Visit note: 96-well qPCR plate for a chain of diagnostic labs

The labs use a fresh plate for every run and throw it away. They want a cheap own-label one, 2,000,000 a year.

**Fit**
- 8 x 12 wells at 9.00 ±0.05 mm pitch.
- Their cyclers, racks and spin adapters share only the holes, which taper at 17° included. The tightest are 5.6 mm at the mouth and 10 mm deep. Wider ones, up to 6.4 mm, run deeper on the same taper. What surrounds the holes differs by make.
- Heated lids accept a height of 20.2 to 21 mm.
- Outline within the microplate footprint, 127.8 x 85.5 mm; mass 18 g at most.

**Use**
- Runs of up to 200 µl, at least 300 µl to the brim. Pipette tips must reach the bottom.
- Closed with adhesive film, or with cap strips: 5.55 mm plugs, up to 0.15 mm off centre, 2.5 mm deep. Pressing one home takes up to 25 N. Film needs all its sealing faces level within 0.1 mm.
- The lid presses with 300 N at 105 °C, with about 1 bar overpressure in the wells. Spins reach 1,500 g.
- The plastic should delay the sample's heating by no more than 1 s.
- After a run it must lift out of the cycler by its two ends with under 25 N.
- Optics read from above. They want white, so that light stays out of neighbouring wells, but staff also like to see the fill level from the side.
- Storage from -20 °C, one autoclave cycle at 121 °C, contact with water, ethanol and bleach.
- Staff must see which way round it goes, have room to grip and write, and be able to cut off a dozen wells with scissors.

**Maker**
A cleanroom plastics moulder. Its tools cannot use tunnel gates, and there is no labour for assembly or hand trimming.

**Design reasoning**

## What loads a well

Three cases press a well down into its hole:

- **Lid:** 300 N / 96 = 3.1 N a well, at 105 °C.
- **Spin:** a 15 g plate with 96 x 0.2 g of liquid weighs 34 g. At 1,500 g that is 0.034 x 1,500 x 9.81 = 500 N, or 5.2 N a well, cold.
- **Cap:** 25 N on a single well, cold. This is the highest load.

The wall that carries these loads must also pass heat within a second, so it has to be thin. The deck must hold the grid, yet bend enough to let 96 cones seat and come free again.

## One sheet with hanging wells

| Choice | Option | Result |
|---|---|---|
| Border | Skirt round the plate | About 400 mm round, 15 mm high and 1 mm thick: 6,000 mm³, or 5.4 g more. That breaks the 18 g limit, and a skirt may foul what surrounds some blocks |
| | **Plain flat deck** | Touches only the holes; no skirt in the way of scissors |
| Sealing face | Film on the flat deck | About 7,200 mm² to press down |
| | **Raised ring at each well** | 715 mm², a tenth of the area for the same push |
| Construction | Stiff frame with separate wells | Flatter after autoclaving, but needs assembly or a second shot |
| | **One piece** | No labour |

The deck is 123 x 81 mm, inside the footprint by 2.4 mm at each end. It is 0.9 mm thick. At 1.5 mm it would add 0.6 x 7,050 mm² = 4,230 mm³, or 3.8 g, taking the plate past 18 g. It would also bend less readily when the plate is pulled from the block.

## A cone that bears on its flank

Heat crosses quickly only where plastic touches metal. The cone takes the holes' 17° and grows to 6.0 mm at a shoulder 11 mm above the tip. It reaches 5.6 mm across at 11 - 0.2 / tan 8.5° = 9.66 mm, so in the tightest hole the flank bears with 0.34 mm left under the tip.

A 12 mm cone would have a slimmer tip and trap less liquid. Its 5.6 mm point would lie 10.66 mm up, so it would stand on its tip with 0.1 mm of air all round the flank.

The cone wall is 0.25 mm. With a diffusivity of about 0.09 mm²/s for polypropylene, heat needs roughly 0.25² / 0.09 = 0.7 s to cross it. A 0.4 mm wall would need 1.8 s.

The liquid behind the wall has to warm too, and that takes longer. 100 µl needs 0.42 J/K, and about 110 mm² of wall passes 0.0002 x 110 / 0.25 = 0.088 W/K, so the sample trails the block by about 0.42 / 0.088 = 5 s. In the shortest holes 200 µl draws 0.84 J/K through the same wall, so it trails by about 0.84 / 0.088 = 10 s. Even for 100 µl, one second would take a wall of 0.05 mm, too thin to mould, so I ask the buyer: can the cyclers' programs allow for 5 s, and 10 s at 200 µl?

Above the shoulder the barrel stands clear of the tight holes, so its wall can be 0.37 mm. That gives the melt an easier path to the cone.

The weakest loaded section is the cone at the mouth of a 5.6 mm hole, with 4.25 mm² of plastic:

- Cap: 25 / 4.25 = 5.9 MPa, cold, where polypropylene yields at about 25 MPa.
- Spin: 5.2 / 4.25 = 1.2 MPa, cold.
- Lid: 3.1 / 4.25 = 0.7 MPa, hot. With a hot modulus near 200 MPa, the ideal buckling stress is 0.6 x 200 x 0.25 / 2.67 = 11 MPa, which leaves room for an imperfect shell.

The well holds 354 µl to the brim. At 200 µl the liquid stands about 14 mm above the tip, 4 mm below a plug pushed in 2.5 mm.

## One mouth for film and caps

The mouth is 5.45 mm, so a 5.55 mm plug stretches it by 0.1 mm there and, as the bore narrows, by 0.14 mm at full depth. A lead-in opens it to 5.95 mm over the top 0.7 mm and catches a plug (5.95 - 5.55) / 2 = 0.2 mm off centre, against the 0.15 mm expected. The rim is 6.7 mm across at the top, which leaves a flat land of 0.375 mm for film. A wider lead-in would eat into that land.

The rims stand 1.5 mm above the deck and the next highest feature only 0.2 mm, so film touches nothing else.

Vapour pushes the film up with 0.1 MPa x 27.8 mm² = 2.8 N a well. The lid gives 3.1 N. The margin is small, so the film's adhesive has to help.

## Getting it out of the block

The lid wedges the cones. With friction of 0.3 at most, freeing all of them at once takes 300 x (0.3 - 0.149) / (0.3 + 0.149) = 100 N. Lifted at both ends, the thin deck should bend and free one column at each end in turn: 2 x 100 / 12 = 17 N.

## Handling, turning and cutting

- A 6.5 mm cut corner at H12 shows which way round the plate lies.
- The end margins leave about 8.6 mm between rim and edge for fingers. The margin beyond column 12 has a 4 x 40 mm writing field.
- A rib between rows D and E and five dashed grooves part the wells into eight fields of twelve. The outermost grooves let the end margins be cut off. Below the deck a scissor blade has 2.4 mm between the roots of the barrels; above it the feet of the rims leave only 1.7 mm, so the blades must be slim.

## Plastic and mould

Polystyrene softens below 121 °C. Polycarbonate survives it, but is harder to push into a 0.25 mm wall. High-flow medical polypropylene fills thin walls, bears the cleaning liquids and gives under a plug. Titanium dioxide makes it white, as the optics need. Left natural it would be milky: staff would see the fill level from the side, which they like, but some light would reach neighbouring wells.

Thermoforming would have to draw a well 20 mm deep from a 6 mm circle, which leaves walls uneven and rims poorly formed.

| Piece | Count | Material | Process |
|---|---|---|---|
| Plate | 1 | PP medical with titanium dioxide, white | Injection moulding, one shot |

What the mould asks of the shape:

- **Parting at the deck's underside,** away from rims and cones. Barrel and bore have 0.6° of draft, rims and deck edge 3°.
- **A vent at each tip.** The melt closes the tip last and would trap air there. A vent pin ends in the 0.6 mm flat under the round tip.
- **A stripper plate.** The plate shrinks onto 96 core pins, at an estimated 2.3 kN in all. The stripper bears on the deck and every rim; if the lands took it alone they would see 2,300 / 715 = 3.2 MPa. Fifteen ejectors then lift the plate off the stripper, on three pads along the rib and twelve round marks near the edges.
- **Eight edge gates.** Without tunnel gates, each field is fed through a small tab on a long edge. Its wells lie 9 to 37 mm from the gate. The take-out robot nips off the tabs.

At an estimated 10 to 20 s a shot, 2,000,000 plates need 5,600 to 11,100 press hours, so one or two moulds.

Nothing is bought in.

## From press to bag

1. Mould, strip and eject.
2. Nip off the eight tabs in the robot.
3. Cool flat.
4. Test every well for leaks.
5. Bag in the cleanroom.

## Check against the brief

| Target | Verdict |
|---|---|
| 96 wells, 9.00 ±0.05 mm | Nominal met; tolerance to be tested, as it hangs on even shrinkage |
| Fit in 17° holes | Met: flank bears, 0.34 mm under the tip in the tightest |
| Height 20.2 to 21 mm | Met: 20.7 mm |
| Footprint | Met: 123 x 81 mm |
| 18 g at most | Met: 15 g (about 16,800 mm³ x 0.0009 g/mm³) |
| 200 µl run, 300 µl to the brim | Met: 354 µl |
| Tips reach the bottom | Met: open to the floor, 20.45 mm down |
| Cap plugs | Met on size: 0.10 to 0.14 mm squeeze, 0.2 mm catch |
| Film faces level within 0.1 mm | To be tested |
| Lid, spin and cap loads | Met by calculation: lid 0.7 MPa hot, against 11 MPa to buckle; spin 1.2 and cap 5.9 MPa cold, against about 25 MPa to yield |
| Seal at 1 bar | To be tested: 3.1 N against 2.8 N |
| Delay under 1 s | Missed: about 0.7 s to cross the cone wall, but about 5 s for 100 µl to follow and 10 s for 200 µl; to be tested, and the buyer to say whether it will do |
| Lift out under 25 N | 17 N worked after the lid's push; to be tested. Missed if the plate is capped in the cycler: see the weak spots |
| White, light kept in | Partly missed: white plastic holds back the light but may hide the fill level from the side; both to be tested |
| -20 °C, 121 °C, cleaning liquids | Material suits the heat and the liquids; knocks at -20 °C, where polypropylene turns brittle, and flatness after autoclaving to be tested |
| Way round, grip, writing | Met |
| Cutting off twelve wells | To be tested: 1.7 mm between rims for the upper blade |
| 2,000,000 a year, cheap | One shot, no assembly; not costed |

Weak spots that remain:

- The autoclave may warp so thin a deck.
- Above about 100 µl the liquid stands higher than the shortest holes and heats more slowly there.
- Spinning and capping can wedge the cones harder than the lid does. By the same sum, lifting at both ends takes 17 x 500 / 300 = 28 N after a 1,500 g spin, and 17 x 2,400 / 300 = 136 N if every cap was pressed with 25 N. The plate may then have to be eased out of its adapter or rack. This is open, so I ask the buyer: can staff cap plates only in the rack, never in the cycler, and free them there a column at a time?
- Eight small gate scars stay on the long edges.
- The white plastic may hide the fill level from the side, and walls this thin may still let a little light through. If either proves true, the share of titanium dioxide must change, and the buyer has to say which matters more.
- The sample trails the block by more than the second allowed, and no wall that can be moulded cures that. The plate's release waits for the buyer's answer on heating.
- Row and column lettering is not included; the margins leave room to print it.

design.py (build123d, millimetres) builds the pieces and their assembly, and ends with product, the parts list, where each made piece names the folder of its shop programs. Its other words: bodies: what moves as one, the first standing still; order: each copy with the way it comes from, and how far; carries: the load of its use; yearly: how many are made in a year; spec: the ratings, loads, sizes and flows of such a product.

FILE: design.py
"""96-well PCR plate, non-skirted, standard profile, with raised rims: one polypropylene moulding."""

from math import cos, radians, sin, tan

from build123d import *


# Grid (pitch 9: multichannel pipettes, cap strips, cycler blocks); A1 lies at -x, +y
PITCH = 9
COLUMNS, ROWS = 12, 8
HEIGHT = 20.7

# Deck
LENGTH, WIDTH, DECK = 123, 81, 0.9
EDGE_DRAFT = 3
CORNER_R = 1.2
CUT_CORNER = 6.5  # keys the plate at H12
NOTCH_WIDTH, NOTCH_DEPTH, NOTCH_R, NOTCH_SPAN = 4, 1, 0.25, 6 * PITCH

# Sealing rims: film bonds to their lands, the plugs of 0.2 ml cap strips seal in their mouths
RIM_D, RIM_HEIGHT, RIM_DRAFT = 6.7, 1.5, 3
MOUTH_D = 5.45
LEAD_IN, LEAD_IN_DEPTH = 0.25, 0.7  # opens the mouth by 0.5 and leaves a flat land outside it
ROOT_BLEND = 0.2

# Wells for 0.2 ml, 0.35 ml to the brim (tube 0.2: 6.0 at the shoulder, cone of 17 degrees included over the last 11)
SHOULDER_D, CONE_ANGLE = 6.0, 17
CONE_LENGTH = 11
BARREL_DRAFT = 0.6
CONE_WALL = 0.25  # thin, for fast heating and cooling
TIP_FLAT_D = 0.6  # the end of the mould's vent pin

# A low rib with three pads and five dashed cutting lines part the wells into eight fields
FIELDS_ALONG, FIELD_STEP = 4, 3 * PITCH
LINE_WIDTH, PAD_D = 0.8, 2.5
RELIEF, RELIEF_FLANK = 0.2, 30  # height of rib, pads and pips, depth of dashes
DASHES = [(13.5, 6), (22.5, 6), (33.5, 8)]  # y and length, to both sides of the rib

# Margins: a pair of pips at each end notch, a writing field and ejector marks
MARGIN_X = 57.5
PIP_D, PIP_STEP = 1, 2.2
MARK_DEPTH = 0.1
WRITING_X, WRITING_WIDTH, WRITING_LENGTH = 58.5, 4, 40
LARGE_MARK_D, LARGE_MARK_Y = 4, 31.5
SMALL_MARK_D, SMALL_MARK_Y = 2.5, 36
SIDE_MARK_X, SIDE_MARK_Y = -5 * PITCH, 35  # the first of each long side, one to a field

DECK_TOP = HEIGHT - RIM_HEIGHT
DECK_UNDER = DECK_TOP - DECK
PADS = GridLocations(FIELD_STEP, 0, FIELDS_ALONG - 1, 1)
MARKS = [(x, side * y, d) for side in (1, -1) for x, y, d in [
    (MARGIN_X, LARGE_MARK_Y, LARGE_MARK_D),
    (-MARGIN_X, SMALL_MARK_Y, SMALL_MARK_D),
    *[(SIDE_MARK_X + i * FIELD_STEP, SIDE_MARK_Y, SMALL_MARK_D) for i in range(FIELDS_ALONG)]]]


def slope(degrees):
    return tan(radians(degrees))


def well():
    """One well with its rim and the ring of deck round it, tip at the origin."""
    half = radians(CONE_ANGLE / 2)
    shoulder = Vector(SHOULDER_D / 2, CONE_LENGTH)
    # The round tip is tangent to the cone and to its small flat
    flat = TIP_FLAT_D / 2
    tip_r = (shoulder.X - CONE_LENGTH * tan(half) - flat) * cos(half) / (1 - sin(half))
    bowl_r = tip_r - CONE_WALL
    tip = Vector(flat + tip_r * cos(half), tip_r * (1 - sin(half)))
    bowl = Vector(flat + bowl_r * cos(half), tip_r - bowl_r * sin(half))
    root = Vector(shoulder.X + (DECK_UNDER - shoulder.Y) * slope(BARREL_DRAFT), DECK_UNDER)
    rim_foot = Vector(RIM_D / 2 + RIM_HEIGHT * slope(RIM_DRAFT), DECK_TOP)
    ring_r = rim_foot.X + 2 * ROOT_BLEND
    mouth = Vector(MOUTH_D / 2, HEIGHT - LEAD_IN_DEPTH)
    # The bore runs down from the mouth until it meets the inside of the cone
    drop = (bowl.X + (mouth.Y - bowl.Y) * tan(half) - mouth.X) / (tan(half) - slope(BARREL_DRAFT))
    throat = mouth - Vector(drop * slope(BARREL_DRAFT), drop)
    with BuildPart() as part:
        with BuildSketch(Plane.XZ) as section:
            with BuildLine():
                RadiusArc((flat, 0), tip, -tip_r)
                Polyline(tip, shoulder, root, (ring_r, DECK_UNDER), (ring_r, DECK_TOP), rim_foot,
                         (RIM_D / 2, HEIGHT), (mouth.X + LEAD_IN, HEIGHT), mouth, throat, bowl)
                RadiusArc(bowl, (flat, CONE_WALL), bowl_r)
                Polyline((flat, CONE_WALL), (0, CONE_WALL), (0, 0), (flat, 0))
            make_face()
            chamfer([section.vertices().sort_by_distance(corner)[0] for corner in (root, rim_foot)], ROOT_BLEND)
        revolve(axis=Axis.Z)
    return part.part


def make_plate():
    one_well = well()
    grid = GridLocations(PITCH, PITCH, COLUMNS, ROWS)
    top = Plane.XY.offset(DECK_TOP)
    with BuildPart() as plate:
        # Deck
        with BuildSketch(Plane.XY.offset(DECK_UNDER)) as outline:
            Rectangle(LENGTH, WIDTH)
            chamfer(outline.vertices().sort_by_distance((LENGTH / 2, -WIDTH / 2))[0], CUT_CORNER)
            fillet(outline.vertices(), CORNER_R)
            with GridLocations(NOTCH_SPAN, WIDTH, 2, 2):
                RectangleRounded(NOTCH_WIDTH, 2 * NOTCH_DEPTH, NOTCH_R, mode=Mode.SUBTRACT)
            with GridLocations(LENGTH, NOTCH_SPAN, 2, 2):
                RectangleRounded(2 * NOTCH_DEPTH, NOTCH_WIDTH, NOTCH_R, mode=Mode.SUBTRACT)
        extrude(amount=DECK, taper=EDGE_DRAFT)

        # Rib, pads and pips
        with BuildSketch(top):
            Rectangle(FIELDS_ALONG * FIELD_STEP, LINE_WIDTH)
            with PADS:
                Circle(PAD_D / 2)
            with GridLocations(2 * MARGIN_X, NOTCH_SPAN, 2, 2), GridLocations(0, PIP_STEP, 1, 2):
                Circle(PIP_D / 2)
        extrude(amount=RELIEF, taper=RELIEF_FLANK)

        # Cutting lines
        with BuildSketch(top):
            for y, length in DASHES:
                with GridLocations(FIELD_STEP, 2 * y, FIELDS_ALONG + 1, 2):
                    Rectangle(LINE_WIDTH, length)
        extrude(amount=-RELIEF, taper=RELIEF_FLANK, mode=Mode.SUBTRACT)

        # Writing field and ejector marks
        with BuildSketch(top):
            with Locations((WRITING_X, 0)):
                Rectangle(WRITING_WIDTH, WRITING_LENGTH)
            for x, y, d in MARKS:
                with Locations((x, y)):
                    Circle(d / 2)
        extrude(amount=-MARK_DEPTH, mode=Mode.SUBTRACT)

        # Wells
        with BuildSketch(top), grid:
            Circle(RIM_D / 2)
        extrude(amount=-DECK, mode=Mode.SUBTRACT)
        with grid:
            add(one_well)
    return plate.part


if __name__ == "__main__":
    assembly = Compound(children=[
        Location((0, 0, 0)) * make_plate(),  # Plate-1
    ])

LID_NEWTONS = 300
WEIGHT = 0.15  # newtons, empty
# The lid wedges the cones in the block: about 100 N holds the whole plate, a twelfth of it each column
FRICTION = 0.3  # PP on anodised aluminium, at most
WEDGED = LID_NEWTONS * (FRICTION - slope(CONE_ANGLE / 2)) / (FRICTION + slope(CONE_ANGLE / 2))
PEEL = round(2 * WEDGED / COLUMNS)  # lifted at both ends, the deck bends and frees a column at each in turn
END_GRIP = [-MARGIN_X, 0, DECK_TOP]
MIDDLE_FLOOR = [PITCH / 2, PITCH / 2, CONE_WALL]
A1_RIM = [-(COLUMNS - 1) * PITCH / 2, (ROWS - 1) * PITCH / 2 + RIM_D / 2, HEIGHT]
MIDDLE_RIM = [PITCH / 2, PITCH / 2 + RIM_D / 2, HEIGHT]


def act(name, mate, at, hold, by, curve, source):
    """What a user does with the plate and another piece of ware; curve: millimetres against newtons."""
    # With tip, film, cap and lid the hand moves that mate, and "grip" names the plate that it bears on
    return {"act": name, "mate": mate, "from": curve[0][0], "to": curve[-1][0], "grip": "Plate-1", "at": at,
            "hold": hold, "by": by, "curve": curve, "source": source}


product = {
    "name": "96-well qPCR plate, non-skirted",
    "yearly": 2000000,
    "pieces": {"Plate": {"folder": "plate", "material": "PP medical", "finish": "white plastic"}},
    "bodies": {"plate": ["Plate-1"]},
    "order": [{"put": ["Plate-1"]}],
    # The heated lid's force is shared by 96 rims, each well borne by its own bore of the block
    "carries": [{"on": ["Plate-1"], "newtons": LID_NEWTONS}],
    "spec": {
        "size": [LENGTH, WIDTH, HEIGHT],
        "grams": 15,
        "mates": [["Plate-1", "pitch 9"], ["Plate-1", "tube 0.2"]],
        "wetted": ["Plate-1"],
        "meets": ["water", "ethanol", "bleach", "autoclave"],
        "range_c": [-20, 121],
        "acts": [
            act("lift", "bench", END_GRIP, "bench", ["weight"],
                [[0, 0], [0.5, WEIGHT], [20, WEIGHT]], "worked"),
            act("plate into rack", "tube 0.2 hole", END_GRIP, "rack", ["weight"],
                [[0, -WEIGHT], [CONE_LENGTH - 0.3, -WEIGHT], [CONE_LENGTH, 1]], "weight worked, end push estimated"),
            act("pipette into well", "tip 200", MIDDLE_FLOOR, "rack", ["tip touching the floor"],
                [[0, 0], [HEIGHT - 0.5, 0], [HEIGHT - CONE_WALL, 0.5]], "estimated"),
            act("press on film", "adhesive sealing film", MIDDLE_RIM, "rack", ["adhesive"],
                [[0, 0], [0.05, 10], [0.1, 35]], "usual for a paddle, 20 to 50 N"),
            # Cap strips close the wells in place of film
            act("strip cap", "0.2 ml cap strip", A1_RIM, "rack", ["plug stretching the mouth"],
                [[0, 0], [0.5, 12], [1, 18], [2.3, 15], [2.5, 25]], "usual for one cap, 10 to 20 N; end push estimated"),
            act("plate in nest", "tube 0.2 hole", END_GRIP, "cycler block", ["cones seating in the block"],
                [[0, -WEIGHT], [CONE_LENGTH - 0.3, -WEIGHT], [CONE_LENGTH, 10]], "weight worked, end push estimated"),
            act("heated lid clamp", "heated lid", MIDDLE_RIM, "cycler block", ["rims and wells in compression"],
                [[0, 0], [0.2, 30], [0.3, LID_NEWTONS]], "clamping covers, 267 to 445 N; travel estimated"),
            act("plate out of block", "tube 0.2 hole", END_GRIP, "cycler block", ["friction of the wedged cones"],
                [[0, 0], [1, PEEL], [8, PEEL], [9, WEIGHT], [20, WEIGHT]],
                "force worked for both ends together, peeling column by column; travel estimated"),
            act("seal peel", "adhesive sealing film", A1_RIM, "Plate-1", ["adhesive"],
                [[0, 0], [5, 12], [15, 8], [105, 8], [110, 0]], "usual for film, 5 to 15 N"),
        ],
    },
}
